We sell drawing and lettering tools to small studios, schools and card makers. They ask for an XY pen plotter: a desktop machine that writes and draws on a flat sheet with the customer's own pen.

1. Volume is 1,500 a year. It is a middle-priced product.
2. The pen must cover an A3 sheet, 420 x 297 mm, which is held so that it cannot shift.
3. In every working position it stays within 630 mm wide, 620 mm deep and 175 mm high. The pen and loose cables may rise above that.
4. One person carries it: 6 kg at most.
5. It takes pens from 7 to 12 mm across and up to 50 g, without adapters. The user can set the pen anywhere from upright to 15 degrees of lean.
6. It draws at 200 mm/s and reaches that speed within 10 mm.
7. The pen goes up or down within a quarter of a second and clears the paper by at least 6 mm. Paper that dips by 1 mm must not break the line.
8. Lines that should meet do so within 0.2 mm.
9. A hand that leans on the drawing surface with 100 N leaves no lasting bend.
10. It runs from our stock adapter, 12 V and 1 A, with a 5.5 x 2.1 mm plug. Jobs arrive by USB or Bluetooth. An off switch and a pause button are within reach.
11. It is used indoors, on a desk. Wearing parts and drives can be changed with ordinary hand tools.
12. The maker is a sheet-metal and machining shop. There is no budget for moulds or press dies, and assembly is by hand with simple jigs.

---

## What the numbers ask for

Reaching 200 mm/s in 10 mm takes 0.2² / (2 x 0.01) = 2 m/s². The pen weighs little, so the machine mostly accelerates itself. The desk space is the hard limit: 620 mm of depth for a 420 mm sheet leaves 200 mm for everything else.

## Moving the pen over a still sheet

| Choice | Alternative at the brief's limits | Why it loses |
|---|---|---|
| Bridge on two rails | Bed that carries the sheet under a fixed bridge | 420 of sheet plus 420 of travel is 840 mm deep |
| Bridge on two rails | Arm from one rail | 0.1 mm of play over a 60 mm wheel base becomes 0.55 mm at 330 mm reach |
| Motor at each end of the bridge | One motor at one end | 2 N of drag at the far rail, 422 mm away, puts 17 N on wheels 50 mm apart and racks the bridge |
| Y motors on the bridge | Y motors on the frame | Saves 0.43 kg of moving mass, under 1 N here, but needs a return run and an idler on each side |
| 1 mm bed on ribs | 3 mm plate | 0.32 x 0.544 x 0.003 m of steel is 4.1 kg, against about 1.6 kg with the ribs |
| Cam for the pen | Screw of 2 mm lead | 8 mm in 0.25 s needs 960 rpm; the cam needs half a turn |

Two 40 x 20 rails, 520 long and 422 apart, are held between end plates, above two 20 x 20 cross members. The bed screws to the cross members. A 20 x 20 beam crosses the rails on two wheeled trucks.

## Trucks that set the span

Each truck has four upright M5 axles with 24 mm V-wheels, 60 apart across the rail and 50 along it. The inner pair stands on eccentric spacers with 0.6 mm of throw, which take out the play. The steel truck plate runs under the rail. An aluminium plate drops over the axle ends, carries the beam and is held by thumb nuts.

Span and squareness are set on the machine. With both trucks against the end plates, a key reaches the beam screws through 6 mm holes in the truck plates.

The truck plates' tongues reach 38 mm from the middle. The wheels reach 37, or about 37.5 once the eccentrics are set, so the tongues strike first. Travel is 520 - 2 x 38 = 444 mm. Across, the carriage has 300 mm between the trucks.

## Belts, pulleys and force

Each Y belt is one open length, pinched in the rail's outer groove and looped round the motor pulley. The X belt runs inside both side grooves of the beam. A 20-tooth pulley keeps its teeth 1.5 mm off the groove floors; 16 teeth would leave 0.2 mm.

| Axis | Needed | Available |
|---|---|---|
| Y | about 1.96 kg x 2 m/s² = 3.9 N, plus wheel drag | 2 x 0.086 N m / 5.09 mm = 33.8 N, taken as 33 N peak, 23 N rated |
| X | about 0.51 kg x 2 m/s² = 1.0 N, plus drag | 0.097 N m / 6.37 mm = 15 N peak, 10.5 N rated |
| Lift | about 2.5 N x 5.3 mm = 13 N mm | 52 N mm peak, 36 N mm rated |

At 200 mm/s the Y motors turn at 375 rpm and the X motor at 300. At 1/32 step, one step is 0.005 mm on Y and 0.00625 mm on X.

The carriage and pen put about 5 N on the beam. With a second moment taken low at 5,000 mm⁴, 5 x 422³ / (48 x 69,000 x 5,000) gives 0.02 mm of sag.

## A pen that rests on the paper

The holder hangs on a 9 mm ball guide. An eccentric cam with 5 mm of throw lifts a roller on the slide by 10 mm. Of that, 8 mm is above the paper and 2 mm below, so the pen can follow a dip. Only the slide's weight and a 0.5 N spring press the pen down, about 2.2 N with the heaviest pen.

The pen lies in a V-cradle and is clamped by a thumb screw in a hook. The cradle turns on a pivot through 20 degrees, and one screw holds it by friction. Tilting moves the point sideways by 17 mm, so the bed is 320 wide and the user shifts the sheet to suit.

The sheet's near edge lies against three screw heads, or the right two once the pen leans beyond about 10 degrees, and two low-tack strips, 270 x 12 mm, hold it from below, one near each end. A wire clip's pads would cover 4 mm of the near edge, and the lifted pen would clear the clip by only 0.7 mm.

## Pieces and how they are made

At 1,500 machines a year, without press dies or moulds, flat parts are laser-cut and small threads are tapped in jigs.

| Pieces | Material | Process and what it asks |
|---|---|---|
| Rails, cross members, beam | aluminium 6063-T6 | Extruded and sawn; the grooves serve as track, belt channel and nut slot |
| End plates, front and back plates, pen slide | steel DC01, 2 to 3 mm | Laser, nickel; flat outlines |
| Truck plates, switch carriers | steel DC01, 2.5 mm | Laser, tapped, blackened |
| Bed | steel DC01, 1 mm | Laser, rim chamfered, powder coated |
| Bed ribs | galvanised DX51D, 0.6 mm | Laser, hemmed, bent, bonded in a jig |
| Beam plates, idler plate | aluminium 5052-H32, 3 mm | Laser, anodised; light, since they travel |
| Pen cradle | aluminium 6061-T6 | Milled from flat bar |
| Cam, thumb nuts | aluminium 6061-T6 | Turned |
| Pen hook | steel S235, 4 mm | Laser, one bend |
| Thumb screw; pivot | brass C360; 11SMnPb30 | Turned from bar |
| Pen spring | stainless steel 304 | Coiled |
| Board carrier | acetal, 4 mm | Laser |
| Controller, junction and pause boards | FR4 | Placed and soldered |

Motors, wheels, pulleys, belts, guide, switches, strips and fasteners are bought.

## Cables across 444 mm of travel

The main loom is 570 mm long from its clip on the frame to its fork on the bridge. Its spare length lies on the table, under the Y motor, and rises to the bridge in a rolling loop. A free arch feeds the lift motor. This saves a cable chain, but how the loop settles must be seen on the first machine.

The controller hangs under the bed's corner. The rocker and the pause button, on a small board of its own, sit on a ledge where the bed runs 24 mm past the near cross member; further in, the bridge would stand over them at that end. Their leads pass under the cross member to one five-way plug, which the home switches' four-way socket can't take. A hand's 100 N on the ledge, 12 mm out and spread over 100 mm, gives 100 x 12 / (100 x 1² / 6) = 72 MPa, which leaves no bend in DC01, with its yield of at least 140. At the rim, 24 mm out, it would be 144 MPa, so the rim must be folded down to spread the load.

One driver feeds both Y motors. They turn opposite ways, so one has a winding reversed.

## Building and servicing it

1. Build the trucks, thread the belts and roll the trucks onto the rails.
2. Join rails, end plates and cross members, with the bed's ribs in the cross members' slots. Rocker and pause board hang outside the near cross member, so they are fitted once the bed lies on it.
3. Build the carriage and roll it onto the beam. Add beam plates, X motor, idler and belt.
4. Drop the bridge onto the axles, square it, then tighten the beam screws.
5. Set eccentrics, belts and home switches, then fit the pen holder.

Most joints are screws or plugs. The ribs, feet and strips are bonded, pins and pivot are pressed in, and cable ties hold the X belt's ends. The right truck's switch leads still tie it to the loom when the bridge is lifted; they have to get a plug near the switches.

## Check against the brief

The loom's change in the table, due before release, is not yet in the model: its loop and fork still swing past the frame.

| Need | Verdict |
|---|---|
| 1. Middle price | Not costed; parts and labour must be priced for 1,500 a year |
| 2. A3 coverage | Missed by about 0.5 mm beside the three screw heads, which a fine point would touch there; a thick one must keep further off. The heads must give way to a stop that lifts out once the strips hold the sheet. Elsewhere the reach is met, but leaves only (300 - 297) / 2 = 1.5 mm a side across, for which the bed needs side marks. Travel is 444 x 300 mm, and the sheet's near edge lies 5.3 mm inside it with a 9.5 mm pen and 3.5 mm with a 12 mm one. With the heads 8 mm nearer the end, the pen would stop 2.7 and 4.5 mm short. The strips' grip and clean peeling are to be tested |
| 3. Size | Missed in depth, because of the loom. The machine itself is 570 wide, about 574 deep at full travel, with the ledge, and 154 high with the slide raised. At the near end the loom's loop swings 114 mm past the frame, which makes 658 mm. Before release, loop and fork must move back 120 mm, to the outer side of the right Y motor, where 630 - 570 = 60 mm of width is spare; that takes the loop's 114 mm back inside the frame, but the loom's length, its branches and its clearance from the motor have to be worked out anew |
| 4. Mass | Met, with 6 kg allowed: 4.5 kg nominal; an estimate from the pieces gives about 5.1 kg, so weigh the first one |
| 5. Pens and lean | Met: 7 to 12 mm, 0 to 20 degrees; with 50 g the lift needs 13 of its rated 36 N mm |
| 6. Speed | Holding force is 8 times the need on Y and 15 times on X; what is left of it at 375 and 300 rpm, and wheel drag, to be tested |
| 7. Pen lift | Met for height, 8 mm against 6, and dips, 2 mm against 1. Half a turn at 1,080 degrees/s takes 0.17 s; to be tested |
| 8. Closing lines | To be tested; the drives run open loop |
| 9. Hand on the bed | Not shown yet. Estimated sag just under 2 mm; midway along one rib, 100 x 480 / 4 = 12,000 N mm on about 110 mm³ gives 109 MPa. Stress in the bond and in the sheet between ribs is to be worked out, then tested |
| 10. Supply and controls | Estimated draw 0.9 A, which leaves little spare; to be tested. The controller takes jobs by USB or Bluetooth; its USB socket is not drawn, and needs a place on the board's open edge. Rocker and pause button are on the bed's ledge, clear of the bridge wherever it stands; there is no separate emergency stop |
| 11. Service | Met, except for the home switches, with hand tools, fresh cable ties for the X belt, and fresh low-tack strips when the old ones no longer hold; a new home switch must be soldered to its leads until they have their plug; only the bearings are shielded |
| 12. Tooling | Met: no moulds or press dies |

design.py (build123d, millimetres) builds the pieces and their assembly, and ends with product, the parts list, where each made piece names the folder of its shop programs. Its other words: bodies: what moves as one, the first standing still; joins: how the copies of a body hold; joints: a tree, each at 0 in the pose drawn; after: joints that move first; holds_by: the pair that keeps a setting, or hand, or load; stops: copies that meet at the end of a range; couples: gears, screws, belts and cables; followers: pushed along until they touch; springs: their two ends; cables: drawn only; order: each copy with the way it comes from, and how far; show: about six seconds of the product at work; in_place: wound, tied or threaded where it sits; yearly: how many are made in a year; spec: the ratings, loads, sizes and flows of such a product; aside: pushed off its place meanwhile; drives: what moves each axis; tools: tool points with their payload. Part 1 of 3:

FILE: design.py
"""A3 H-frame pen plotter: a belt-driven gantry over a steel bed, with a cam-lifted pen."""
from math import acos, atan2, cos, degrees, hypot, radians, sin, sqrt

from build123d import *


# ---- 20-series V-slot profile
MODULE, PROFILE_R = 20, 1
SLOT_MOUTH, SLOT_GAP, SLOT_ROOM, SLOT_FLOOR = 9.6, 6.4, 11, 5.8
LIP_DEPTH, ROOM_DEPTH, SLOT_DEPTH = 1.8, 3.5, 6.1
CORE_D = 4.2
RAIL_CORE_D, RAIL_TAP_DEPTH = 3.3, 12
RAIL_VOID = [(6, 2.9), (2.9, 6), (2.9, 8.5)]  # one quarter of the hollow between the cores
SLOT_NUT_W, SLOT_NUT_NECK, SLOT_NUT_TOP, SLOT_NUT_BACK = 10, 6, 0.3, {3: 4.3, 4: 4.3, 5: 5.1}
SHORT_NUT_X, SPRING_NUT_X, NUT_BALL_D, NUT_BALL_X = (-3, 3), (-3.5, 8.5), 3, 5.5  # from the thread's axis

# ---- Frame
FOOT_D, FOOT_H, FOOT_X = 18, 8, 225
RAIL_LENGTH, RAIL_SPAN, RAIL_Z = 520, 422, FOOT_H + 66
END_W, END_H, END_T, END_R = 57, 77, 2, 4
END_SCREW_PITCH, END_TIE_HOLE, BELT_SLOT = 30, (-23.5, FOOT_H + 40), (2.2, 7.5)
CROSS_LENGTH, CROSS_Y, CROSS_Z = RAIL_SPAN + END_W, (RAIL_LENGTH - MODULE) / 2, FOOT_H + MODULE / 2
CROSS_EDGE = 0.5  # breaks the sawn ends
CLEAR = {2: 2.2, 3: 3.4, 4: 4.5, 5: 5.5}  # clearance holes by thread
SAFETY_WASHER_T = 0.6

# ---- Bed
BED_W = 320  # an A3 sheet, and 11.5 each side for the shift of the pen's point as it is tilted
BED_T, BED_R, BED_Z = 1, 1, FOOT_H + MODULE
BED_EDGE = 0.3  # breaks the rim on both faces
BED_TOP = BED_Z + BED_T
BED_SCREWS = [(x, side * CROSS_Y) for side in (-1, 1) for x in (-148, -128, 140)]
PAPER_STOP = (-148, -179)  # in line with two of the controller's screws; the sheet's edge lies 3.5 inside the travel of a 12 mm pen
BED_LEDGE = 24  # past the home end's cross member, for the controls, clear of the gantry
ROCKER_AT, ROCKER_CUT = (68.5, -272), (19.3, 13)
PAUSE_AT, PAUSE_D, PAUSE_HOLE = (38, -272), 6.5, 7.5
PAUSE_BOARD, PAUSE_SCREW_PITCH = (30, 12), 22
GRIP_STRIP, GRIP_Y = (270, 12, 0.2), (-168, 236)  # short enough to lie under the sheet at every tilt of the pen
RIB_X, RIB_PITCH, RIB_TOP, RIB_FLANGE, RIB_T, RIB_R = 2, 145, 6, 8, 0.6, 0.6
RIB_HEM_R, RIB_HEM_L = RIB_T, 2
RIB_H, RIB_L = (MODULE + SLOT_GAP) / 2, 2 * CROSS_Y - MODULE - 1
RIB_TONGUE_L, RIB_TONGUE_H = 4.5, SLOT_GAP - 0.6

# ---- Looms and their P-clips
WIRE_D, LOOM_D = 1.2, 6.5
SLACK_X, SLACK_Y, SLACK_Z, SLACK_R = 227, -20, 4, 24  # the main loom's turn on the table, past the rolling loop's furthest place
RISER_FOOT_X, RISER_TOP_X, RISER_Y, RISER_Z = 268, 255, -120, 64  # its rolling loop, with y from the beam
LOOM_CLIP_W, LOOM_CLIP_T, LOOM_CLIP_REACH, LOOM_CLIP_TURN, LOOM_CLIP_RISE, FRAME_CLIP_X = 9.5, 1.5, 11, -24, 10, 192

# ---- Boards: the controller hangs with its parts downward, so its x runs inward from the bed's edge
BOARD_T, BOARD_HOLE, BOARD_R = 1.6, 3.2, 2
CONTROL_AT, CONTROL_PITCH = (116.25, -202.75), 47.5
CONTROL_X, CONTROL_Y, CONTROL_PILLAR = (-30, 34), (-28, 70), 12
CONTROL_Z = BED_Z - CONTROL_PILLAR
OUTER_PIN_X, INNER_PIN_X = CONTROL_X[0] + 6.5, CONTROL_X[1] - 6.5
CONTROL_SOCKETS = {"drive": (OUTER_PIN_X, -6.2, 12), "sensor": (OUTER_PIN_X, 33, 4), "rocker": (INNER_PIN_X, -12, 5)}  # x, y and ways; the rocker's takes the pause button too, and its middle way stays empty
JACK_L = 13.7  # from its first pin to its mouth
JACK_AT = (CONTROL_X[0] + JACK_L, 45.5)
PH_PITCH, XH_PITCH, PLUG_FIT, PAUSE_LEGS, JACK_PINS = 2, 2.5, 0.04, (6.5, 4.5), [(0, 0), (6, 0), (3, 4.7)]
JUNCTION_X, JUNCTION_L, JUNCTION_SCREW_PITCH, JUNCTION_SOCKET_PITCH = 224, 37, 29, 7
CARRIER_T, CARRIER_WINDOW = 4, (19, 12)

# ---- NEMA 17 stepper motors
MOTOR_W, MOTOR_PITCH, PILOT_D, PILOT_H, SHAFT_D, SHAFT_FLAT = 42, 31, 22, 2, 5, 2
LONG_MOTOR, LONG_SHAFT, SHORT_MOTOR, SHORT_SHAFT = 34, 22, 23, 20
CAP_CHAMFER, STACK_CHAMFER, FRONT_CAP, REAR_CAP, TIE_PITCH, TIE_SINK = 6, 8.5, 7, 9.5, 27, 2.2
MOTOR_PLUG_Z, MOTOR_BOSS, MOTOR_TAP, PLUG_GRIP = 4, 4, 4.5, 4

# ---- GT2 belts and pulleys: at 1/32 step, 0.005 mm a step along Y and 0.00625 along X
BELT_PITCH, BELT_W, BELT_BACK, BELT_TOOTH = 2, 6, 0.63, 0.75
TOOTH_FORM = [(0.58, 0), (0.43, 0.55)]  # half widths of the round tooth, by height
GROOVE_W, GROOVE_DEPTH, GROOVE_TIP_R = 1.2, 0.82, 0.15
Y_TEETH, X_TEETH, PULLEY_D, FLANGE_D = 16, 20, {16: 9.68, 20: 12.22}, {16: 14, 20: 16}
TOOTH_W, HUB_H, FLANGE_T, GRUB_L = 7, 6, 1, 4
BELT_TAILS, BELT_SQUEEZE = (5, 20), 0.45  # the far tail is the one to pull by
Y_BELT_R, X_BELT_R = [(PULLEY_D[teeth] + BELT_BACK) / 2 for teeth in (Y_TEETH, X_TEETH)]
BELT_INSIDE = BELT_BACK / 2 + BELT_TOOTH
BELT_RUN = MODULE - SLOT_DEPTH + 0.1 + BELT_INSIDE
IDLER_X, IDLER_FLANGE_D, IDLER_W, IDLER_CHANNEL, IDLER_BORE, IDLER_RING_D, IDLER_H = -252, 18, 8.6, 6.8, 4, 5.2, 9
IDLER_SHIM_T, IDLER_SPACER_L = 0.5, 5

# ---- Bearings: bore, outside, width, inner ring. A wheel's two and the shim between them are drawn as one
WHEEL_BEARINGS, SMALL_BEARINGS, BEARING_683 = (5, 16, 11, 8.5), (5, 10, 9, 6.4), (3, 7, 3, 4.3)

# ---- V-slot wheels and their axles
WHEEL_D, SMALL_WHEEL_D, WHEEL_W, SMALL_WHEEL_W, TREAD = 24, 15.2, 10.2, 8.8, 5.6
WHEEL_SINK = (SLOT_MOUTH - TREAD) / 2
SHIM_T, SHIM_D, WASHER_T, NUT_H = 1, 8, 1, 4.7
AXLE_L, LONG_AXLE_L = 35, 45  # the long ones stand out of the motor side's thumb nuts
LOCK_NUT_BODY, LOCK_NUT_COLLAR = 3.2, 1.8  # DIN 985 M5
SPACER_D, SPACER_L, SPACER_BORE = 8, 6, 5.1
ECCENTRIC_AF, ECCENTRIC_THROW, ECCENTRIC_BOSS, ECCENTRIC_BOSS_H, ECCENTRIC_HOLE = 8, 0.6, 7, 1.8, 7.2
ECCENTRIC_LEAD = 0.2
STACK = WHEEL_BEARINGS[2] / 2 + SHIM_T
PLATE_GAP = WHEEL_BEARINGS[2] / 2 + SPACER_L

# ---- Trucks: x outward from the rail's centre
GANTRY_Y = -32.5
AXLE_X, AXLE_Y, MOTOR_X = MODULE + WHEEL_D / 2 - WHEEL_SINK, 25, 53
TRUCK_T, TRUCK_IN, TRUCK_OUT, TRUCK_HALF, TRUCK_R = 2.5, -37, 42, 33, 4
TONGUE_W, TONGUE_Y = 44, 38  # end stops
TRUCK_Z = RAIL_Z - PLATE_GAP - TRUCK_T
Y_TRAVEL = RAIL_LENGTH / 2 - TONGUE_Y

# ---- Gantry
PLATE_T, PLATE_IN, PLATE_NOTCH, PLATE_BULGE, SHAFT_HOLE = 3, -39, (4, 14), (46, 11), 8
FLOAT_HOLE = 6.4  # lets an axle follow its eccentric
BEAM_SCREW_X, TIE_HOLE_Y, TIE_HOLE = 26, 23, 3
KEY_HOLE = 6  # in the truck plate, under each beam screw
PLATE_Z = RAIL_Z + STACK + NUT_H
BEAM_LENGTH, BEAM_Z = 484, PLATE_Z + PLATE_T + MODULE / 2
BEAM_TOP = BEAM_Z + MODULE / 2
PILLAR_D, PILLAR_BORE, PILLAR_L = 7, 3.2, 21
IDLER_PLATE_L, IDLER_PLATE_NOSE, IDLER_SCREWS = 32, 7, (16, 26)
THUMB_D, THUMB_RIM, THUMB_NECK, THUMB_H = 16, 4, 10, 11
RETAINER_X, RETAINER_L = (-200, 193), 13

# ---- Home switches on the motor side's truck: each trips 6.8 +/- 1.5 from its holes, and is slid on its carrier until it trips before the stop, by 0.8 as drawn
SWITCH_BODY, SWITCH_PITCH, SWITCH_HOLE_IN, SWITCH_TO_STOP = (12.8, 6.5, 5.8), 6.5, 5, 6
X_SWITCH_AT, Y_SWITCH_AT = (PLATE_IN + SWITCH_TO_STOP, 8.5), (0, SWITCH_TO_STOP - TONGUE_Y)
TEE_W, TEE_L, STEM_W, STEM_L, STEM_T, STEM_SCREWS, SWITCH_SET = 13, 6.5, 8.5, 24, 2.5, (11, 18), 1.5  # the T-shaped carrier
LEVER_T, LEVER_L, LEVER_W, LEVER_CURL, LEVER_ANGLE = 0.3, 12, 4, 0.65, 17
LEVER_PIVOT = (1 - SWITCH_BODY[0] / 2, LEVER_CURL - LEVER_T - 0.05 - SWITCH_HOLE_IN, -SWITCH_BODY[2] / 2)

# ---- Carriage: x along the beam, heights from the beam's centre
CARRIAGE_X, FRONT_T, BACK_T, CARRIAGE_R = -21, 3, 2, 3
UPPER_AXLE_X, LOWER_AXLE_X, AXLE_RISE = 29.5, 14, MODULE / 2 + SMALL_WHEEL_D / 2 - WHEEL_SINK
FRONT_HALF, FRONT_FOOT, WING_HALF, WING_FOOT, WING_TOP = 22, -47, 35, -7, 30
FRONT_TIE_HOLES = [(-31, 26), (31, 26), (-17.5, -43)]
FRONT_BELT_X, FRONT_BELT_SLOT = 22.5, (4, 7)
BELT_MESH_X, BELT_MESH_L, BELT_TIE_X = WING_HALF + 4, 18, (43, 53)  # where a folded end lies tooth in tooth
BACK_HALF, BACK_FOOT, BACK_TOP, BACK_WAIST, EAR_R = 21, -23, 11.5, -3, 6
BACK_WINDOWS = [(3, 12, 5.5), (-13.5, 7, 3.4)]
FRONT_Y, BACK_Y = PLATE_GAP + FRONT_T, PLATE_GAP + BACK_T
X_TRAVEL = RAIL_SPAN / 2 + PLATE_IN - FRONT_HALF
LIFT_MOTOR_Z = 33.5

# ---- Pen lift: MGN9C guide, eccentric cam and roller
GUIDE_W, GUIDE_H, GUIDE_L, GUIDE_PITCH, GUIDE_Z = 9, 6.5, 55, 20, -17.5
BLOCK_W, BLOCK_L, BLOCK_H, BLOCK_HOLES, BLOCK_TAP, BLOCK_Z = 20, 28.9, 10, (15, 10), 3, -21
CAM_D, CAM_THROW, CAM_T, CAM_FLAT, CAM_GAP = 20, 5, 6, 6.5, 0.5
STROKE, OVERTRAVEL = 2 * CAM_THROW, 2
CAM_REACH = (CAM_D + BEARING_683[1]) / 2
ROLLER_RISE = CAM_REACH - CAM_THROW + OVERTRAVEL
CAM_ANGLE = degrees(acos((ROLLER_RISE**2 + CAM_THROW**2 - CAM_REACH**2) / (2 * ROLLER_RISE * CAM_THROW)))
PIN_D, PIN_L, CAM_PIN_ARM, ROLLER_SPACER_L = 3, 10, 12, 2
CAM_PIN_AT = (-CAM_FLAT - PIN_D / 2, LIFT_MOTOR_Z - CAM_PIN_ARM)
SLIDE_T, SLIDE_HALF, SLIDE_NECK, SLIDE_FOOT, SLIDE_SHOULDER, SLIDE_TOP, SHAFT_SLOT = 3, 16, 10.5, -36.5, 16.5, 47.5, 7.5
SLIDE_Y = FRONT_Y + BLOCK_H + SLIDE_T
STOP_X, STOP_Z, STOP_SLOT, STOP_SPARE, STOP_WASHER_T = 11.5, (-3.5, 4.5), 4.5, 0.6, 1  # the slot's sides stay clear of the screws
SPRING_X, SPRING_Y, SPRING_POSTS, SPRING_D, SPRING_WIRE = -13, FRONT_Y + 5.4, (-42, 4), 4, 0.35
SPRING_L, SPRING_FREE, SPRING_COILS = SPRING_POSTS[1] - SPRING_POSTS[0] - 3, 30, 70

# ---- Pen holder: x across, y out from the slide, z along the pen, from the tilt screw
TILT, TILT_MOST, TILT_PIN_R, TILT_SLOT = 17, 20, 12, 3.3
PIVOT_D, PIVOT_L, PIVOT_WASHER_T, PIVOT_SINK_D = 6, 8, 0.8, 8
PIVOT_SEAT_D, PIVOT_JOURNAL_D, PIVOT_HEAD_D, PIVOT_EDGE = PIVOT_D + 0.03, PIVOT_D - 0.1, 7.5, 0.2
PEN_X, PEN_Y, PEN_D, PEN_L = -7, 13, 9.5, 110
CRADLE_X, CRADLE_Z, CRADLE_T, CRADLE_SEAT, CRADLE_CBORE = (-14, 6), (-17, 15), 11, 5.4, 9.5
VEE_Y = PEN_Y - PEN_D / 2 / sin(radians(45))
HOOK_T, HOOK_R, HOOK_W, HOOK_Z, HOOK_ROOT, HOOK_FRONT, HOOK_END, HOOK_NOSE_R = 4, 4, 16, -9, 0.3, 29.5, 0, 3
HOOK_SCREW_Y, HOOK_SCREW_PITCH, HOOK_TAP_DEPTH, HOOK_DRILL_DEPTH = 4.5, 7.5, 4.8, 6.2
KNOB_D, KNOB_H, KNOB_SHANK = 12, 4, 16
KNOB_RELIEF_D, KNOB_RELIEF_W = 2.9, 2  # DIN 76: the screw goes in up to its head, and so clamps pens from 6 across
PEN_TIP = -(BEAM_Z + BLOCK_Z - BED_TOP + PEN_X * sin(radians(TILT))) / cos(radians(TILT))

BELOW, ABOVE = (Align.CENTER, Align.CENTER, Align.MAX), (Align.CENTER, Align.CENTER, Align.MIN)


def both(half):
    """An outline that is symmetric about x, from its upper half."""
    return half + [(x, -y) for x, y in reversed(half)]


def left_and_right(half):
    """An outline that is symmetric about y, from its right half."""
    return half + [(-x, y) for x, y in reversed(half)]


def square(pitch, x=0, y=0):
    return [(x + i * pitch / 2, y + k * pitch / 2) for i in (-1, 1) for k in (-1, 1)]


def row(count, pitch):
    return [(k - (count - 1) / 2) * pitch for k in range(count)]


# ======== Profiles


def profile_section(cores, core_d):
    """V-slot section with one core for each 20 mm of width."""
    vee = (SLOT_MOUTH - SLOT_GAP) / 2
    slot = left_and_right([(SLOT_MOUTH / 2, 0), (SLOT_GAP / 2, -vee), (SLOT_GAP / 2, -LIP_DEPTH), (SLOT_ROOM / 2, -LIP_DEPTH), (SLOT_ROOM / 2, -ROOM_DEPTH), (SLOT_FLOOR / 2, -SLOT_DEPTH)])
    faces = [Location((x, side * MODULE / 2), 90 - 90 * side) for x in row(cores, MODULE) for side in (-1, 1)]
    faces += [Location((side * cores * MODULE / 2, 0), -90 * side) for side in (-1, 1)]
    with BuildSketch() as section:
        RectangleRounded(cores * MODULE, MODULE, PROFILE_R)
        with Locations(*faces):
            Polygon(*slot[::-1], align=None, mode=Mode.SUBTRACT)
        with GridLocations(MODULE, 0, cores, 1):
            Circle(core_d / 2, mode=Mode.SUBTRACT)
        if cores == 2:
            Polygon(*both(left_and_right(RAIL_VOID)), align=None, mode=Mode.SUBTRACT)
    return section.sketch


def make_side_rail():
    with BuildPart() as rail:
        extrude(profile_section(2, RAIL_CORE_D), amount=RAIL_LENGTH / 2, both=True)
        with Locations(*[Plane((0, 0, end * RAIL_LENGTH / 2), x_dir=(1, 0, 0), z_dir=(0, 0, end)) for end in (-1, 1)]):
            with GridLocations(MODULE, 0, 2, 1):
                Cylinder(4 / 2, RAIL_TAP_DEPTH, align=BELOW, mode=Mode.SUBTRACT)  # M4
    return rail.part


def make_cross_member():
    with BuildPart() as member:
        Box(MODULE, MODULE, CROSS_LENGTH)
        chamfer(member.edges().filter_by(Plane.XY), CROSS_EDGE)
        extrude(profile_section(1, CORE_D), amount=CROSS_LENGTH / 2, both=True, mode=Mode.INTERSECT)
    return member.part


def make_beam():
    with BuildPart() as beam:
        extrude(profile_section(1, CORE_D), amount=BEAM_LENGTH / 2, both=True)
    return beam.part


# ======== Frame plates and bed


def end_plate(small_holes):
    """Stands on its lower edge; y is the height above the table."""
    with BuildPart() as plate:
        with BuildSketch():
            with Locations((0, FOOT_H + END_H / 2)):
                RectangleRounded(END_W, END_H, END_R)
            with Locations(*[(side * (BELT_RUN - BELT_TOOTH / 2), RAIL_Z) for side in (-1, 1)]):
                RectangleRounded(*BELT_SLOT, 0.5, mode=Mode.SUBTRACT)
        extrude(amount=END_T)
        with Locations(*[(x, RAIL_Z) for x in row(2, MODULE)]):
            Hole(CLEAR[4] / 2)
        with Locations(*[(x, CROSS_Z) for x in row(2, END_SCREW_PITCH)]):
            Hole(CLEAR[5] / 2)
        with Locations(*small_holes):
            Hole(TIE_HOLE / 2)
    return plate.part


def make_end_plate():
    return end_plate([END_TIE_HOLE])


def make_home_end_plate():
    """At the home corner; its four small holes have the controller's pattern."""
    return end_plate(square(CONTROL_PITCH, y=CROSS_Z + CONTROL_PITCH / 2))


BED_HOLES = [*BED_SCREWS, PAPER_STOP, *square(CONTROL_PITCH, *CONTROL_AT)]
PAUSE_SCREWS = [(PAUSE_AT[0] + x, PAUSE_AT[1]) for x in row(2, PAUSE_SCREW_PITCH)]


def make_bed():
    with BuildPart() as bed:
        with BuildSketch():
            with Locations((0, -BED_LEDGE / 2)):
                RectangleRounded(BED_W, RAIL_LENGTH + BED_LEDGE, BED_R)
            with Locations(ROCKER_AT):
                Rectangle(*ROCKER_CUT, mode=Mode.SUBTRACT)  # KCD1 rocker cut-out
        extrude(amount=BED_T)
        chamfer([edge for face in bed.faces().filter_by(Plane.XY) for edge in face.outer_wire().edges()], BED_EDGE)
        with Locations(*BED_HOLES, *PAUSE_SCREWS):
            Hole(CLEAR[3] / 2)
        with Locations(PAUSE_AT):
            Hole(PAUSE_HOLE / 2)
    return bed.part


def make_grip_strip():
    """Stays on the bed; its low-tack upper face holds the sheet."""
    with BuildPart() as strip:
        Box(*GRIP_STRIP, align=ABOVE)
    return strip.part


def make_bed_rib():
    """Channel bonded under the bed, hemmed where fingers reach under it; its tongues rest in the cross members' inner slots"""
    fold = RIB_HEM_R + RIB_T
    with BuildPart() as rib:
        with BuildSketch(Plane.XZ) as section:
            Polygon((0, 0), (0, -RIB_H), (RIB_FLANGE - fold, -RIB_H), (RIB_FLANGE - fold, RIB_T - RIB_H), (RIB_T, RIB_T - RIB_H), (RIB_T, -RIB_T), (RIB_TOP, -RIB_T), (RIB_TOP, 0), align=None)
            fillet(section.vertices().group_by(Axis.X)[1], RIB_R)
            fillet(section.vertices().group_by(Axis.X)[0], RIB_R + RIB_T)
            with Locations((RIB_FLANGE - fold, fold - RIB_H)):
                Circle(fold)
                Circle(RIB_HEM_R, mode=Mode.SUBTRACT)
                Rectangle(fold, 2 * RIB_HEM_R, align=(Align.MAX, Align.CENTER), mode=Mode.SUBTRACT)
                with Locations((0, RIB_HEM_R)):
                    Rectangle(RIB_HEM_L, RIB_T, align=(Align.MAX, Align.MIN))
        extrude(amount=RIB_L / 2 + RIB_TONGUE_L, both=True)
        with Locations((RIB_FLANGE / 2, 0, RIB_TONGUE_H - RIB_H)), GridLocations(0, RIB_L + RIB_TONGUE_L, 1, 2):
            Box(RIB_FLANGE, RIB_TONGUE_L, RIB_H, align=ABOVE, mode=Mode.SUBTRACT)
    return rib.part


# ======== Trucks and gantry plates

CARRIER_HOLES = [(X_SWITCH_AT[0] + s, X_SWITCH_AT[1]) for s in STEM_SCREWS] + [(Y_SWITCH_AT[0], Y_SWITCH_AT[1] + s) for s in STEM_SCREWS]
MOTOR_WING = [(TRUCK_OUT, MOTOR_W / 2), (MOTOR_X + MOTOR_W / 2, MOTOR_W / 2)]


def make_truck_plate():
    """Runs under the rail and carries the Y motor; its tongues meet the end plates. Both sides take the same one."""
    with BuildPart() as plate:
        with BuildSketch() as outline:
            Polygon(*both([(TRUCK_IN, TRUCK_HALF), (TRUCK_OUT, TRUCK_HALF), *MOTOR_WING])[::-1], align=None)
            fillet(outline.vertices(), TRUCK_R)
            RectangleRounded(TONGUE_W, 2 * TONGUE_Y, 2)
        extrude(amount=TRUCK_T)
        with Locations((MOTOR_X, 0)):
            Hole((PILOT_D + 0.3) / 2)  # NEMA 17 face
            with Locations(*square(MOTOR_PITCH)):
                Hole(CLEAR[3] / 2)
        with Locations((AXLE_X, 0)), GridLocations(0, 2 * AXLE_Y, 1, 2):
            Hole(5.2 / 2)
        with Locations((-AXLE_X, 0)), GridLocations(0, 2 * (AXLE_Y + ECCENTRIC_THROW), 1, 2):
            Hole(ECCENTRIC_HOLE / 2)
        with GridLocations(2 * BEAM_SCREW_X, 0, 2, 1):
            Hole(KEY_HOLE / 2)
        with Locations(*CARRIER_HOLES):
            Hole(3 / 2)  # M3
    return plate.part


def make_switch_carrier():
    """Slides under the truck plate to set where its switch trips; the origin is between the switch's holes"""
    with BuildPart() as carrier:
        with BuildSketch() as outline:
            Polygon(*left_and_right([(TEE_W / 2, -TEE_L / 2), (TEE_W / 2, TEE_L / 2), (STEM_W / 2, TEE_L / 2), (STEM_W / 2, STEM_L)]), align=None)
            fillet(outline.vertices(), 1)
            with Locations((0, sum(STEM_SCREWS) / 2)):
                SlotCenterToCenter(STEM_SCREWS[1] - STEM_SCREWS[0] + 2 * SWITCH_SET, CLEAR[3], rotation=90, mode=Mode.SUBTRACT)
        extrude(amount=STEM_T)
        with GridLocations(SWITCH_PITCH, 0, 2, 1):
            Hole(2 / 2)  # M2
    return carrier.part


def beam_plate(outer_edge, radius, holes):
    """Drops over a truck's studs and carries the beam; its inner edge stops the carriage."""
    with BuildPart() as plate:
        with BuildSketch() as outline:
            Polygon(*both([(PLATE_IN, TRUCK_HALF), (TRUCK_OUT, TRUCK_HALF), *outer_edge])[::-1], align=None)
            fillet(outline.vertices().filter_by_position(Axis.Y, -TRUCK_HALF + 1, TRUCK_HALF - 1), radius)
            fillet(outline.vertices().filter_by(lambda v: abs(v.Y) > TRUCK_HALF - 0.1), TRUCK_R + 2)
            with Locations((PLATE_IN, 0)):
                RectangleRounded(*PLATE_NOTCH, 1.5, mode=Mode.SUBTRACT)  # clears the carriage's lower wheels
        extrude(amount=PLATE_T)
        for x, d in ((AXLE_X, CLEAR[5]), (-AXLE_X, FLOAT_HOLE)):
            with Locations((x, 0)), GridLocations(0, 2 * AXLE_Y, 1, 2):
                Hole(d / 2)
        with GridLocations(2 * BEAM_SCREW_X, 0, 2, 1):
            Hole(CLEAR[5] / 2)
        with Locations((0, TIE_HOLE_Y)):
            Hole(TIE_HOLE / 2)  # M3 on the motor's side, for the loom's clip
        for at, d in holes:
            with Locations(at):
                Hole(d / 2)
    return plate.part


def make_motor_beam_plate():
    return beam_plate(MOTOR_WING, TRUCK_R, [((MOTOR_X, 0), SHAFT_HOLE), *[(at, CLEAR[3]) for at in square(MOTOR_PITCH, MOTOR_X)]])


def make_idler_beam_plate():
    return beam_plate([(TRUCK_OUT, PLATE_BULGE[1] + 3), PLATE_BULGE], 2, [])


def make_idler_plate():
    """Slides along the beam's top groove, 3 out and 1 in, to tension the X belt; the origin is the idler's axle."""
    with BuildPart() as plate:
        with BuildSketch() as outline:
            Polygon(*both([(-IDLER_PLATE_NOSE, MODULE / 2), (IDLER_PLATE_L, MODULE / 2)])[::-1], align=None)
            fillet(outline.vertices().group_by(Axis.X)[0], IDLER_PLATE_NOSE + 1)
            fillet(outline.vertices().group_by(Axis.X)[-1], 1.5)
        extrude(amount=PLATE_T)
        Hole(CLEAR[4] / 2)
        with Locations(*[(x, 0) for x in IDLER_SCREWS]):
            Hole(5.2 / 2)
    return plate.part


# ======== Carriage

LIFT_MOTOR_HOLES = [(x, LIFT_MOTOR_Z - MOTOR_PITCH / 2) for x in row(2, MOTOR_PITCH)]
GUIDE_HOLES = [(0, GUIDE_Z + z) for z in row(3, GUIDE_PITCH)]
FRONT_TAPPED = [*GUIDE_HOLES, (SPRING_X, SPRING_POSTS[0])]


def make_front_plate():
    """Carries lift motor, guide and belt ends; its foot trips the X home switch."""
    slot_ends = STOP_Z[0] - OVERTRAVEL - STOP_SPARE - 1.5, STOP_Z[1] + STROKE - OVERTRAVEL + STOP_SPARE + 1.5
    with BuildPart() as plate:
        with BuildSketch() as outline:
            Polygon(*left_and_right([(FRONT_HALF, FRONT_FOOT), (FRONT_HALF, WING_FOOT), (WING_HALF, WING_FOOT), (WING_HALF, WING_TOP)]), align=None)
            fillet(outline.vertices(), CARRIAGE_R - 1)
            with Locations((0, LIFT_MOTOR_Z)):
                Circle((PILOT_D + 0.3) / 2, mode=Mode.SUBTRACT)  # NEMA 17 pilot
            with GridLocations(2 * FRONT_BELT_X, 0, 2, 1):
                RectangleRounded(*FRONT_BELT_SLOT, 0.5, mode=Mode.SUBTRACT)
            with Locations((STOP_X, sum(slot_ends) / 2)):
                SlotOverall(slot_ends[1] - slot_ends[0], STOP_SLOT, rotation=90, mode=Mode.SUBTRACT)  # keeps the block on its rail
        extrude(amount=FRONT_T)
        with Locations((0, AXLE_RISE)), GridLocations(2 * UPPER_AXLE_X, 0, 2, 1):
            Hole(5.2 / 2)
        with Locations((0, -AXLE_RISE)), GridLocations(2 * LOWER_AXLE_X, 0, 2, 1):
            Hole(FLOAT_HOLE / 2)
        with Locations(*LIFT_MOTOR_HOLES):
            Hole(CLEAR[3] / 2)
        with Locations(*FRONT_TIE_HOLES):
            Hole(CLEAR[2] / 2)
        with Locations(*FRONT_TAPPED):
            Hole(3 / 2)  # M3
        with Locations(CAM_PIN_AT):
            Hole(PIN_D / 2)  # the cam's stop
    return plate.part


def make_back_plate():
    ear_in, ear_out, ear_top = UPPER_AXLE_X - EAR_R, UPPER_AXLE_X + EAR_R, AXLE_RISE + EAR_R
    with BuildPart() as plate:
        with BuildSketch() as outline:
            Polygon(*left_and_right([(BACK_HALF, BACK_FOOT), (BACK_HALF, BACK_WAIST), (ear_out, BACK_TOP + 1), (ear_out, ear_top), (ear_in, ear_top), (ear_in, BACK_TOP)]), align=None)
            fillet(outline.vertices().group_by(Axis.Y)[-1], EAR_R - 0.5)
            fillet(outline.vertices().filter_by_position(Axis.Y, BACK_FOOT, BACK_TOP + 1), CARRIAGE_R)
            for height, length, width in BACK_WINDOWS:
                with Locations((0, height)):
                    SlotOverall(length, width, mode=Mode.SUBTRACT)
        extrude(amount=BACK_T)
        with Locations((0, AXLE_RISE)), GridLocations(2 * UPPER_AXLE_X, 0, 2, 1):
            Hole(5.2 / 2)
        with Locations((0, -AXLE_RISE)), GridLocations(2 * (LOWER_AXLE_X + ECCENTRIC_THROW), 0, 2, 1):
            Hole(ECCENTRIC_HOLE / 2)
    return plate.part


# ======== Pen lift and holder

BLOCK_SCREWS = [(x, BLOCK_Z + z) for x in row(2, BLOCK_HOLES[0]) for z in row(2, BLOCK_HOLES[1])]
SLIDE_TAPPED = [*[(STOP_X, z) for z in STOP_Z], (SPRING_X, SPRING_POSTS[1]), (0, LIFT_MOTOR_Z + ROLLER_RISE)]
SINK_D, SINK_DROP = 6.8, 0.45  # the block screws lie deeper, to reach 2.5 into the block


def make_pen_slide():
    """Its face toward the pen is z = 0; the lift motor's shaft passes through the long slot."""
    step, spare = SLIDE_HALF - SLIDE_NECK, degrees((TILT_SLOT - PIN_D) / 2 / TILT_PIN_R)
    with BuildPart() as slide:
        with BuildSketch() as outline:
            Polygon(*left_and_right([(SLIDE_HALF, SLIDE_FOOT), (SLIDE_HALF, SLIDE_SHOULDER), (SLIDE_NECK, SLIDE_SHOULDER + step), (SLIDE_NECK, SLIDE_TOP)]), align=None)
            fillet(outline.vertices(), 2)
            with Locations((0, LIFT_MOTOR_Z + OVERTRAVEL - STROKE / 2)):
                SlotCenterToCenter(STROKE, SHAFT_SLOT, rotation=90, mode=Mode.SUBTRACT)
            with BuildLine(mode=Mode.PRIVATE) as swing:
                CenterArc((0, BLOCK_Z), TILT_PIN_R, 90 + spare, TILT_MOST - 2 * spare)
            SlotArc(swing.edge(), TILT_SLOT, mode=Mode.SUBTRACT)  # limits the tilt
        extrude(amount=SLIDE_T)
        with Locations(*[Location((x, y, 0), (180, 0, 0)) for x, y in BLOCK_SCREWS]):
            CounterSinkHole(CLEAR[3] / 2, SINK_D / 2 + SINK_DROP, counter_sink_angle=90)  # MGN9C block
        with Locations(*SLIDE_TAPPED):
            Hole(3 / 2)  # M3
        with Locations((0, BLOCK_Z, SLIDE_T)):
            CounterSinkHole(PIVOT_D / 2, PIVOT_SINK_D / 2, counter_sink_angle=90)  # reamed, for the holder's pivot
    return slide.part


def pivot_outline():
    """Diameter and z, from the journal's end to the back of the head; z = 0 is the slide's rear face."""
    cone = [(d, (PIVOT_SINK_D - d) / 2) for d in (PIVOT_SEAT_D, PIVOT_HEAD_D)]
    journal = [(PIVOT_JOURNAL_D - 2 * PIVOT_EDGE, PIVOT_L), (PIVOT_JOURNAL_D, PIVOT_L - PIVOT_EDGE), (PIVOT_JOURNAL_D, SLIDE_T)]
    return [*journal, (PIVOT_SEAT_D, SLIDE_T - PIVOT_EDGE / 2), *cone, (PIVOT_HEAD_D, cone[1][1] - PIVOT_EDGE)]


def make_pivot():
    """Pressed into the slide from behind; the tilt screw draws its head into the countersink"""
    outline = [(d / 2, z) for d, z in pivot_outline()]
    with BuildPart() as pivot:
        with BuildSketch(Plane.XZ):
            Polygon((0, outline[-1][1]), *outline[::-1], (0, PIVOT_L), align=None)
        revolve(axis=Axis.Z)
        Hole(4 / 2)  # M4
    return pivot.part


def make_cam():
    """Half a turn lifts the slide; the flat on the idle side takes the set screw, and meets the homing pin squarely."""
    with BuildPart() as cam:
        with Locations((CAM_THROW, 0)):
            Cylinder(CAM_D / 2, CAM_T, align=ABOVE)
        chamfer(cam.edges().filter_by(GeomType.CIRCLE), 0.3)
        split(bisect_by=Plane.XZ.offset(-CAM_FLAT))
        Hole(SHAFT_D / 2)
        with BuildSketch(Plane.XZ), Locations((0, CAM_T / 2)):
            Circle(3 / 2)  # M3
        extrude(amount=-CAM_FLAT, mode=Mode.SUBTRACT)
    return cam.part


HOOK_SCREWS = [(HOOK_SCREW_Y, HOOK_Z + z) for z in row(2, HOOK_SCREW_PITCH)]


def make_pen_cradle():
    vee = CRADLE_T - VEE_Y
    with BuildPart() as cradle:
        with BuildSketch(Plane.XY.offset(CRADLE_Z[0])):
            Polygon((CRADLE_X[0], 0), (CRADLE_X[1], 0), (CRADLE_X[1], CRADLE_T), (PEN_X + vee, CRADLE_T), (PEN_X, VEE_Y), (PEN_X - vee, CRADLE_T), (CRADLE_X[0], CRADLE_T), align=None)
        extrude(amount=CRADLE_Z[1] - CRADLE_Z[0])
        with Locations(Plane((0, CRADLE_T, 0), z_dir=(0, 1, 0))):
            CounterBoreHole(PIVOT_D / 2, CRADLE_CBORE / 2, CRADLE_T - CRADLE_SEAT)  # pivot and tilt screw
        with Locations(Plane((0, CRADLE_T, TILT_PIN_R), z_dir=(0, 1, 0))):
            Hole(PIN_D / 2)  # stop pin
        with BuildSketch(Plane.YZ.offset(CRADLE_X[0])), Locations(*HOOK_SCREWS):
            Circle(3 / 2)  # M3
        extrude(amount=HOOK_TAP_DEPTH, mode=Mode.SUBTRACT)
        with BuildSketch(Plane.YZ.offset(CRADLE_X[0])), Locations(*HOOK_SCREWS):
            Circle(2.5 / 2)
        extrude(amount=HOOK_DRILL_DEPTH, mode=Mode.SUBTRACT)
    return cradle.part


def make_pen_hook():
    """Reaches round the pen and carries the thumb screw."""
    inside, outside, front = CRADLE_X[0], CRADLE_X[0] - HOOK_T, HOOK_FRONT - HOOK_T
    with BuildPart() as hook:
        with BuildSketch(Plane.XY.offset(HOOK_Z)) as section:
            Polygon((outside, HOOK_ROOT), (inside, HOOK_ROOT), (inside, front), (HOOK_END, front), (HOOK_END, HOOK_FRONT), (outside, HOOK_FRONT), align=None)
            fillet(section.vertices().sort_by_distance((inside, front, 0))[0], HOOK_R)
            fillet(section.vertices().sort_by_distance((outside, HOOK_FRONT, 0))[0], HOOK_R + HOOK_T)
        extrude(amount=HOOK_W / 2, both=True)
        fillet(hook.edges().filter_by(Axis.Y).group_by(Axis.X)[-1], HOOK_NOSE_R)
        with Locations(*[Plane((outside, y, z), z_dir=(-1, 0, 0)) for y, z in HOOK_SCREWS]):
            CounterSinkHole(CLEAR[3] / 2, SINK_D / 2, counter_sink_angle=90)  # flush, to pass the truck's wheel
        with Locations(Plane((PEN_X, HOOK_FRONT, HOOK_Z), z_dir=(0, 1, 0))):
            Hole(4 / 2)  # M4
    return hook.part


def make_thumb_screw():
    with BuildPart() as knob:
        Cylinder(KNOB_D / 2, KNOB_H, align=ABOVE)  # knurled
        chamfer(knob.edges().filter_by(GeomType.CIRCLE), 0.5)
        Cylinder(KNOB_RELIEF_D / 2, KNOB_RELIEF_W, align=BELOW)
        with Locations((0, 0, -KNOB_RELIEF_W)):
            Cylinder(4 / 2, KNOB_SHANK - KNOB_RELIEF_W, align=BELOW)  # M4
        chamfer(knob.edges().sort_by(Axis.Z)[0], 0.5)
    return knob.part


def make_pen_spring():
    return ring(SPRING_D - 2 * SPRING_WIRE, SPRING_D, SPRING_L)


def make_pen():
    """Gel pen, with its point at the origin."""
    r = PEN_D / 2
    with BuildPart() as pen:
        with BuildSketch(Plane.XZ):
            Polygon((0, 0.05), (0.3, 0.2), (1.2, 4), (r - 0.7, 15), (r, 18), (r, PEN_L - 2), (r - 0.8, PEN_L - 1.5), (r - 0.8, PEN_L), (0, PEN_L), align=None)
        revolve(axis=Axis.Z)
        with BuildSketch(Plane.XZ):
            Polygon((r - 1, PEN_L - 8), (r + 1, PEN_L - 8), (r + 0.5, PEN_L - 36), (r + 1.6, PEN_L - 37), (r + 2.2, PEN_L - 4), (r - 1, PEN_L - 3), align=None)
        extrude(amount=1.5, both=True)
    return pen.part


# ======== Turned pieces


def ring(bore, outside, height, edge=0):
    with BuildPart() as part:
        Cylinder(outside / 2, height, align=ABOVE)
        Hole(bore / 2)
        if edge:
            chamfer(part.edges().filter_by(GeomType.CIRCLE), edge)
    return part.part


def make_thumb_nut():
    with BuildPart() as nut:
        with Locations((0, 0, THUMB_H)):
            Cylinder(THUMB_D / 2, THUMB_RIM, align=BELOW)  # knurled
        chamfer(nut.edges().filter_by(GeomType.CIRCLE), 0.4)
        Cylinder(THUMB_NECK / 2, THUMB_H - THUMB_RIM, align=ABOVE)
        chamfer(nut.edges().sort_by(Axis.Z)[0], 0.3)
        Hole(5 / 2)  # M5
    return nut.part


# ======== Boards

JUNCTION_SOCKETS = row(3, JUNCTION_SOCKET_PITCH)


def make_controller_board():
    with BuildPart() as board:
        with BuildSketch(), Locations((sum(CONTROL_X) / 2, sum(CONTROL_Y) / 2)):
            RectangleRounded(CONTROL_X[1] - CONTROL_X[0], CONTROL_Y[1] - CONTROL_Y[0], BOARD_R)
        extrude(amount=BOARD_T)
        with Locations(*square(CONTROL_PITCH)):
            Hole(BOARD_HOLE / 2)
        with Locations(*[(x, y + pin) for x, y, ways in CONTROL_SOCKETS.values() for pin in row(ways, PH_PITCH)]):
            Hole(0.75 / 2)
        with Locations(Location(JACK_AT, 180)), Locations(*JACK_PINS):
            Hole(1.6 / 2)
    return board.part


def make_pause_board():
    """Hangs under the bed's ledge and carries the pause button."""
    with BuildPart() as board:
        with BuildSketch():
            RectangleRounded(*PAUSE_BOARD, 1)
        extrude(amount=BOARD_T)
        with GridLocations(PAUSE_SCREW_PITCH, 0, 2, 1):
            Hole(BOARD_HOLE / 2)
        with GridLocations(*PAUSE_LEGS, 2, 2):
            Hole(1.1 / 2)
    return board.part


def make_junction_board():
    """Shares the Y driver between the two Y motors."""
    with BuildPart() as board:
        with BuildSketch():
            RectangleRounded(JUNCTION_L, MODULE, 1)
        extrude(amount=BOARD_T)
        with GridLocations(JUNCTION_SCREW_PITCH, 0, 2, 1):
            Hole(BOARD_HOLE / 2)
        with GridLocations(JUNCTION_SOCKET_PITCH, XH_PITCH, 3, 4):
            Hole(0.95 / 2)
    return board.part


def make_board_carrier():
    """Keeps the junction board's pins off the beam."""
    with BuildPart() as carrier:
        with BuildSketch():
            RectangleRounded(JUNCTION_L, MODULE, 1)
            RectangleRounded(*CARRIER_WINDOW, 1, mode=Mode.SUBTRACT)
        extrude(amount=CARRIER_T)
        with GridLocations(JUNCTION_SCREW_PITCH, 0, 2, 1):
            Hole(CLEAR[3] / 2)
    return carrier.part


# ======== Bought units


def motor_case(length):
    """NEMA 17 stator between its end caps: face at z = 0, socket toward -y."""
    with BuildPart() as case:
        for top, height, corner in ((0, FRONT_CAP, CAP_CHAMFER), (-FRONT_CAP, length - FRONT_CAP - REAR_CAP, STACK_CHAMFER), (REAR_CAP - length, REAR_CAP, CAP_CHAMFER)):
            with BuildSketch(Plane.XY.offset(top)) as section:
                Rectangle(MOTOR_W, MOTOR_W)
                chamfer(section.vertices(), corner)
            extrude(amount=-height)
        Cylinder(PILOT_D / 2, PILOT_H, align=ABOVE)
        with Locations((0, -MOTOR_W / 2, MOTOR_PLUG_Z - length)):
            Box(16, 2 * MOTOR_BOSS, 2 * MOTOR_PLUG_Z)
            with Locations((0, -MOTOR_BOSS / 2)):
                Box(13.9, MOTOR_BOSS, 4.6, mode=Mode.SUBTRACT)  # JST PH, 6 ways
        with Locations((0, 0, -length / 2)):
            Cylinder(22.3 / 2, length - 12 + 0.1, mode=Mode.SUBTRACT)
        with Locations((0, 0, 2 - length)):
            Cylinder((SHAFT_D + 0.1) / 2, length, align=ABOVE, mode=Mode.SUBTRACT)
        with Locations(*square(MOTOR_PITCH)):
            Cylinder(3 / 2, MOTOR_TAP, align=BELOW, mode=Mode.SUBTRACT)  # M3
        with Locations((0, 0, -length)), Locations(*square(TIE_PITCH)):
            Cylinder(5.6 / 2, TIE_SINK, align=ABOVE, mode=Mode.SUBTRACT)
            Cylinder(2.5 / 2, TIE_SINK + 14, align=ABOVE, mode=Mode.SUBTRACT)  # M2.5
    return case.part


def motor_rotor(length, shaft):
    with BuildPart() as rotor:
        with Locations((0, 0, 3 - length)):
            Cylinder(SHAFT_D / 2, length - 3 + shaft, align=ABOVE)
        chamfer(rotor.edges().sort_by(Axis.Z)[-1], 0.3)
        with Locations((0, 0, -length / 2)):
            Cylinder(22 / 2, length - 12)
        with Locations((SHAFT_FLAT + 1, 0, PILOT_H + 2)):
            Box(2, SHAFT_D, shaft, align=ABOVE, mode=Mode.SUBTRACT)
    return rotor.part


def motor_threads(length):
    return [thread(3, (x, y, 0), (x, y, -MOTOR_TAP)) for x, y in square(MOTOR_PITCH)] + [thread(2.5, (x, y, TIE_SINK - length), (x, y, TIE_SINK + 14 - length)) for x, y in square(TIE_PITCH)]


def make_motor_plug():
    """JST PHR-6, seated in the motor's socket; its wires leave toward -y."""
    with BuildPart() as plug:
        Box(13.9 + PLUG_FIT, MOTOR_BOSS, 4.6, align=(Align.CENTER, Align.MAX, Align.CENTER))
        with Locations((0, -MOTOR_BOSS - PLUG_GRIP / 2)):
            Box(15.5, PLUG_GRIP, 6)
    return plug.part

def belt(path, count):
    """GT2 belt along the middle of its backing, with its teeth to the left and spread evenly about half way."""
    pitch = path.length / count if path.is_closed else BELT_PITCH
    tooth = [(on, BELT_BACK / 2 + up) for on, up in [*[(-w, h) for w, h in TOOTH_FORM], (0, BELT_TOOTH), *TOOTH_FORM[::-1]]]

    def beside(line, s, left, on=0):
        ahead = line % s
        return line @ s + ahead * on + Vector(-ahead.Y, ahead.X) * left

    teeth = [beside(path, (0.5 + along / path.length) % 1, left, on) for along in row(count, pitch) for on, left in tooth]
    back = [[beside(edge, s, -BELT_BACK / 2) for s in (0, 0.5, 1)] for edge in path.order_edges()]
    back = [Edge.make_line(a, c) if edge.geom_type == GeomType.LINE else Edge.make_three_point_arc(a, b, c) for edge, (a, b, c) in zip(path.order_edges(), back)]
    if path.is_closed:
        section = Face(Wire(back), [Wire.make_polygon(teeth)])
    else:
        first, last = [[beside(path, s, side * BELT_BACK / 2) for side in (-1, 1)] for s in (0, 1)]
        section = Face(Wire(back + Wire.make_polygon(first + teeth + last[::-1], close=False).edges()))
    return Solid.extrude(section.translate((0, 0, -BELT_W / 2), transform=True), (0, 0, BELT_W))


def make_y_belt():
    """The lengths that lie still in the rail's outer groove, drawn as one"""
    near, far = [RAIL_LENGTH // 2 + END_T + tail for tail in BELT_TAILS]
    with BuildLine() as path:
        Line((BELT_RUN, -near), (BELT_RUN, far))
    return belt(path.wire(), (near + far) // BELT_PITCH)


def make_y_belt_loop():
    """The bight of the same belt that travels with the truck: behind both outer wheels and round the pulley."""
    wrap, lead, tail = (WHEEL_D + BELT_BACK) / 2, 12, 8.2
    leave = degrees(atan2(AXLE_Y, AXLE_X - MOTOR_X) - acos((Y_BELT_R + wrap) / hypot(MOTOR_X - AXLE_X, AXLE_Y)))
    on_wheel = [(AXLE_X - wrap * cos(radians(a)), AXLE_Y - wrap * sin(radians(a))) for a in (leave, (leave + lead) / 2, lead)]
    end = (on_wheel[2][0] - tail * sin(radians(lead)), on_wheel[2][1] + tail * cos(radians(lead)))
    spots = both([(MOTOR_X + Y_BELT_R * cos(radians(leave)), Y_BELT_R * sin(radians(leave))), *on_wheel, end][::-1])[::-1]
    with BuildLine() as path:
        Line(*spots[0:2])
        ThreePointArc(*spots[1:4])
        Line(*spots[3:5])
        ThreePointArc(spots[4], (MOTOR_X + Y_BELT_R, 0), spots[5])
        Line(*spots[5:7])
        ThreePointArc(*spots[6:9])
        Line(*spots[8:10])
    return belt(Wire(path.edges()), 57)


def make_x_belt():
    """Drawn as a closed loop past the carriage"""
    motor = RAIL_SPAN / 2 + MOTOR_X
    with BuildLine() as path:
        CenterArc((IDLER_X, 0), X_BELT_R, 180, 90)
        Line((IDLER_X, -X_BELT_R), (motor, -X_BELT_R))
        CenterArc((motor, 0), X_BELT_R, -90, 180)
        Line((motor, X_BELT_R), (IDLER_X, X_BELT_R))
        CenterArc((IDLER_X, 0), X_BELT_R, 90, 90)
    return belt(Wire(path.edges()), 535)


FOLD_Y, MESH_HALF = PLATE_GAP + FRONT_T / 2, (BELT_BACK + BELT_TOOTH + 0.04) / 2


def make_x_belt_end():
    """Comes out of the groove, wraps the front plate's bridge with its teeth inside, and meshes with itself."""
    bridge, wrap, tail = FRONT_BELT_X + FRONT_BELT_SLOT[0] / 2, FRONT_T / 2 + BELT_INSIDE, BELT_MESH_X + BELT_MESH_L
    groove, slant = X_BELT_R + BELT_BACK / 2 + BELT_INSIDE, 21  # an odd length sets the two layers half a pitch apart
    foot = tail + BELT_PITCH + sqrt(slant**2 - (FOLD_Y + MESH_HALF - groove) ** 2)
    front, rear = [[(BELT_MESH_X, FOLD_Y + side * MESH_HALF), (WING_HALF + 1, FOLD_Y + side * wrap), (bridge, FOLD_Y + side * wrap)] for side in (1, -1)]
    with BuildLine() as path:
        FilletPolyline((foot + 2 * BELT_PITCH, groove), (foot, groove), (tail + BELT_PITCH, FOLD_Y + MESH_HALF), *front, radius=3)
        CenterArc((bridge, FOLD_Y), wrap, 90, 180)
        FilletPolyline(*rear[::-1], (tail, FOLD_Y - MESH_HALF), radius=3)
    return belt(Wire(path.edges()), 50)


def make_belt_tie():
    gap = 2 * MESH_HALF + BELT_BACK
    with BuildPart() as tie:
        Box(2.5, gap + 1.6, BELT_W + 1.6)
        with Locations((0, 0, BELT_W / 2)):
            Box(4, 4, 3, align=ABOVE)
        Box(2.5, gap, BELT_W, mode=Mode.SUBTRACT)
    return tie.part


def toothed_rim(teeth):
    """Section with the round GT2 grooves, one of them toward +x."""
    r = PULLEY_D[teeth] / 2
    with BuildSketch() as rim:
        Circle(r)
        with PolarLocations(r, teeth):
            SlotOverall(2 * GROOVE_DEPTH, GROOVE_W, mode=Mode.SUBTRACT)
        fillet(rim.vertices().filter_by(lambda v: hypot(v.X, v.Y) > r - 0.01), GROOVE_TIP_R)
    return rim.sketch


GRUB_Z = -(TOOTH_W + HUB_H) / 2
GRUB_WAYS = [(1, 0, 0), (0, 1, 0)]


def pulley(teeth):
    """The belt's middle is at z = 0, and the hub below it."""
    with BuildPart() as part:
        with Locations((0, 0, -TOOTH_W / 2)):
            Cylinder(FLANGE_D[teeth] / 2, HUB_H, align=BELOW)
        with Locations((0, 0, TOOTH_W / 2)):
            Cylinder(FLANGE_D[teeth] / 2, FLANGE_T, align=ABOVE)
        chamfer(part.edges().filter_by(GeomType.CIRCLE), 0.2)
        extrude(toothed_rim(teeth), amount=TOOTH_W / 2, both=True)
        Hole(SHAFT_D / 2)
        with Locations(*[Plane((0, 0, GRUB_Z), z_dir=way) for way in GRUB_WAYS]):
            Cylinder(3 / 2, FLANGE_D[teeth], align=ABOVE, mode=Mode.SUBTRACT)  # M3
    return part.part


def pulley_threads(teeth):
    return [thread(3, *[(x * d / 2, y * d / 2, GRUB_Z) for d in (FLANGE_D[teeth], SHAFT_D)]) for x, y, _ in GRUB_WAYS]


def make_idler():
    """Toothed like the X pulley; its inner ring stands out of both faces."""
    with BuildPart() as idler:
        Cylinder(IDLER_FLANGE_D / 2, IDLER_W)
        Cylinder(IDLER_FLANGE_D / 2, IDLER_CHANNEL, mode=Mode.SUBTRACT)
        extrude(toothed_rim(X_TEETH), amount=IDLER_CHANNEL / 2, both=True)
        Hole((IDLER_RING_D + 0.1) / 2)
    return idler.part


def wheel(outside, width, bearings):
    """Runs on the profile's 90 degree faces."""
    r, w = outside / 2, width / 2
    with BuildPart() as tyre:
        with BuildSketch(Plane.XZ):
            Polygon(*both([(bearings[1] / 2, w), (r - w + TREAD / 2, w), (r, TREAD / 2)])[::-1], align=None)
        revolve(axis=Axis.Z)
    return tyre.part


def make_eccentric():
    """A spanner turns it in its plate and so sets the wheel's pressure on the rail."""
    with BuildPart() as eccentric:
        with BuildSketch():
            RegularPolygon(ECCENTRIC_AF / 2, 6, major_radius=False)
        extrude(amount=SPACER_L)
        Cylinder(ECCENTRIC_BOSS / 2, ECCENTRIC_BOSS_H, align=BELOW)
        chamfer(eccentric.edges().sort_by(Axis.Z)[0], ECCENTRIC_LEAD)
        with Locations((ECCENTRIC_THROW, 0)):
            Hole(SPACER_BORE / 2)
    return eccentric.part


def make_guide_rail():
    """MGN9 rail on z = 0, along y."""
    with BuildPart() as rail:
        with BuildSketch(Plane.XZ):
            Polygon(*left_and_right([(GUIDE_W / 2, 0), (GUIDE_W / 2, 3.7), (GUIDE_W / 2 - 0.9, 4.6), (GUIDE_W / 2, 5.5), (GUIDE_W / 2, GUIDE_H)]), align=None)
        extrude(amount=GUIDE_L / 2, both=True)
        with Locations((0, 0, GUIDE_H)), GridLocations(0, GUIDE_PITCH, 1, 3):
            CounterBoreHole(3.5 / 2, 6 / 2, 3.5)
    return rail.part


def make_guide_block():
    w = GUIDE_W / 2 + 0.04
    with BuildPart() as block:
        with BuildSketch(Plane.XZ):
            Polygon(*left_and_right([(BLOCK_W / 2, 2), (BLOCK_W / 2, BLOCK_H)]), align=None)
            Polygon(*left_and_right([(w, 0), (w, 3.72), (w - 0.88, 4.6), (w, 5.48), (w, GUIDE_H + 0.1)]), align=None, mode=Mode.SUBTRACT)
        extrude(amount=BLOCK_L / 2, both=True)
        with Locations((0, 0, BLOCK_H)), GridLocations(*BLOCK_HOLES, 2, 2):
            Cylinder(3 / 2, BLOCK_TAP, align=BELOW, mode=Mode.SUBTRACT)  # M3
    return block.part


def inner_ring(size):
    return ring(size[0], size[3], size[2])


def outer_ring(size):
    """With its shields, which lie 0.3 below the faces."""
    bore, outside, width, inner = size
    land = outside / 2 - (outside - inner) / 6
    with BuildPart() as part:
        with BuildSketch(Plane.XZ):
            Polygon((inner / 2 + 0.05, 0.3), (land, 0.3), (land, 0), (outside / 2, 0), (outside / 2, width), (land, width), (land, width - 0.3), (inner / 2 + 0.05, width - 0.3), align=None)
        revolve(axis=Axis.Z)
    return part.part


def make_switch():
    """D2F microswitch lying on its side; the origin is between its holes, the lever toward -y."""
    with BuildPart() as switch:
        with Locations((0, -SWITCH_HOLE_IN)):
            Box(*SWITCH_BODY, align=(Align.CENTER, Align.MIN, Align.MAX))
        with GridLocations(SWITCH_PITCH, 0, 2, 1):
            Hole(2.1 / 2)
        with Locations(LEVER_PIVOT):
            Cylinder(LEVER_CURL + 0.05, LEVER_W + 0.1, mode=Mode.SUBTRACT)
        with Locations((0, SWITCH_BODY[1] - SWITCH_HOLE_IN, -SWITCH_BODY[2] / 2)), GridLocations(5.08, 0, 3, 1):
            Box(0.9, 3.5, 0.5, align=(Align.CENTER, Align.MIN, Align.CENTER))
    return switch.part


def make_switch_lever():
    """Hinged at the origin; a spring inside the switch lifts it off the case."""
    with BuildPart() as lever:
        with BuildSketch():
            Circle(LEVER_CURL)
            with Locations((0, -LEVER_CURL)):
                Rectangle(LEVER_L, LEVER_T, align=(Align.MIN, Align.MIN))
        extrude(amount=LEVER_W / 2, both=True)
    return lever.part


def make_rocker_case():
    with BuildPart() as case:
        Box(21, 15, 2, align=ABOVE)
        Box(19, 12.7, 11, align=BELOW)
        with BuildSketch(Plane.XZ):
            Polygon(*left_and_right([(9.5, -7), (ROCKER_CUT[0] / 2 + 0.4, -BED_T - 0.3), (ROCKER_CUT[0] / 2 + 0.4, -BED_T)]), align=None)
        extrude(amount=3, both=True)
        with Locations((0, 0, -11)), GridLocations(7, 0, 2, 1):
            Box(0.8, 4.8, 6.1, align=BELOW)
        with Locations((0, 0, 2)):
            Box(17.6, 11.6, 3, align=BELOW, mode=Mode.SUBTRACT)
    return case.part


def make_rocker():
    with BuildPart() as rocker:
        with BuildSketch(Plane.XZ):
            Polygon((-8.7, -1), (8.7, -1), (8.7, 2.4), (0, 4), (-6.5, 7.5), (-8.7, 2.4), align=None)
        extrude(amount=5.7, both=True)
    return rocker.part


def make_pause_switch():
    with BuildPart() as switch:
        Box(6, 6, 3.6, align=ABOVE)
        Cylinder(3.2 / 2, 13, align=ABOVE)
        with Locations((0, 0, 2)), GridLocations(*PAUSE_LEGS, 2, 2):
            Cylinder(1 / 2, 5.2, align=BELOW)
    return switch.part


def make_pause_cap():
    with BuildPart() as cap:
        with Locations((0, 0, 9)):
            Cylinder(PAUSE_D / 2, 6, align=ABOVE)
        fillet(cap.edges().sort_by(Axis.Z)[-1], 1)
        Cylinder(3.2 / 2, 13, align=ABOVE, mode=Mode.SUBTRACT)
    return cap.part


def make_jack():
    """5.5 x 2.1 supply socket, open toward +x."""
    with BuildPart() as jack:
        with Locations((JACK_L, 0)):
            Box(14.4, 9, 11, align=(Align.MAX, Align.CENTER, Align.MIN))
        with BuildSketch(Plane.YZ.offset(JACK_L)), Locations((0, 6.5)):
            Circle(6.3 / 2)
            Circle(2 / 2, mode=Mode.SUBTRACT)
        extrude(amount=-9.5, mode=Mode.SUBTRACT)
        with Locations((0, 0, 2)), Locations(*JACK_PINS):
            Cylinder(1.4 / 2, 5.2, align=BELOW)
    return jack.part


def loom_socket(job):
    """JST PH side-entry header, open toward +x."""
    ways = CONTROL_SOCKETS[job][2]
    with BuildPart() as socket:
        with Locations((-1.35, 0)):
            Box(7.6, ways * PH_PITCH + 1.9, 4.8, align=(Align.MIN, Align.CENTER, Align.MIN))
        with Locations((1.25, 0, 0.6)):
            Box(5, ways * PH_PITCH + 0.9, 3.6, align=(Align.MIN, Align.CENTER, Align.MIN), mode=Mode.SUBTRACT)
        with GridLocations(0, PH_PITCH, 1, ways):
            Cylinder(0.65 / 2, 3.4, align=BELOW)
    return socket.part


def loom_plug(job):
    ways = CONTROL_SOCKETS[job][2]
    with BuildPart() as plug:
        with Locations((1.25, 0, 0.6)):
            Box(5, ways * PH_PITCH + 0.9 + PLUG_FIT, 3.6, align=(Align.MIN, Align.CENTER, Align.MIN))
        with Locations((6.25, 0, 0.2)):
            Box(2, ways * PH_PITCH + 1.8, 4.5, align=(Align.MIN, Align.CENTER, Align.MIN))
    return plug.part


def make_junction_socket():
    """JST XH top-entry header, 4 ways along y."""
    with BuildPart() as socket:
        with Locations((0.5, 0)):
            Box(5.75, 12.4, 7, align=ABOVE)
        with Locations((0.5, 0, 2)):
            Box(4.2, 10.8, 5, align=ABOVE, mode=Mode.SUBTRACT)
        with GridLocations(0, XH_PITCH, 1, 4):
            Cylinder(0.85 / 2, 3.4, align=BELOW)
    return socket.part


def make_junction_plug():
    with BuildPart() as plug:
        with Locations((0.5, 0, 2)):
            Box(4.2, 10.8 + PLUG_FIT, 5, align=ABOVE)
        with Locations((0.5, 0, 7)):
            Box(5.7, 12.3, 1.5, align=ABOVE)
    return plug.part
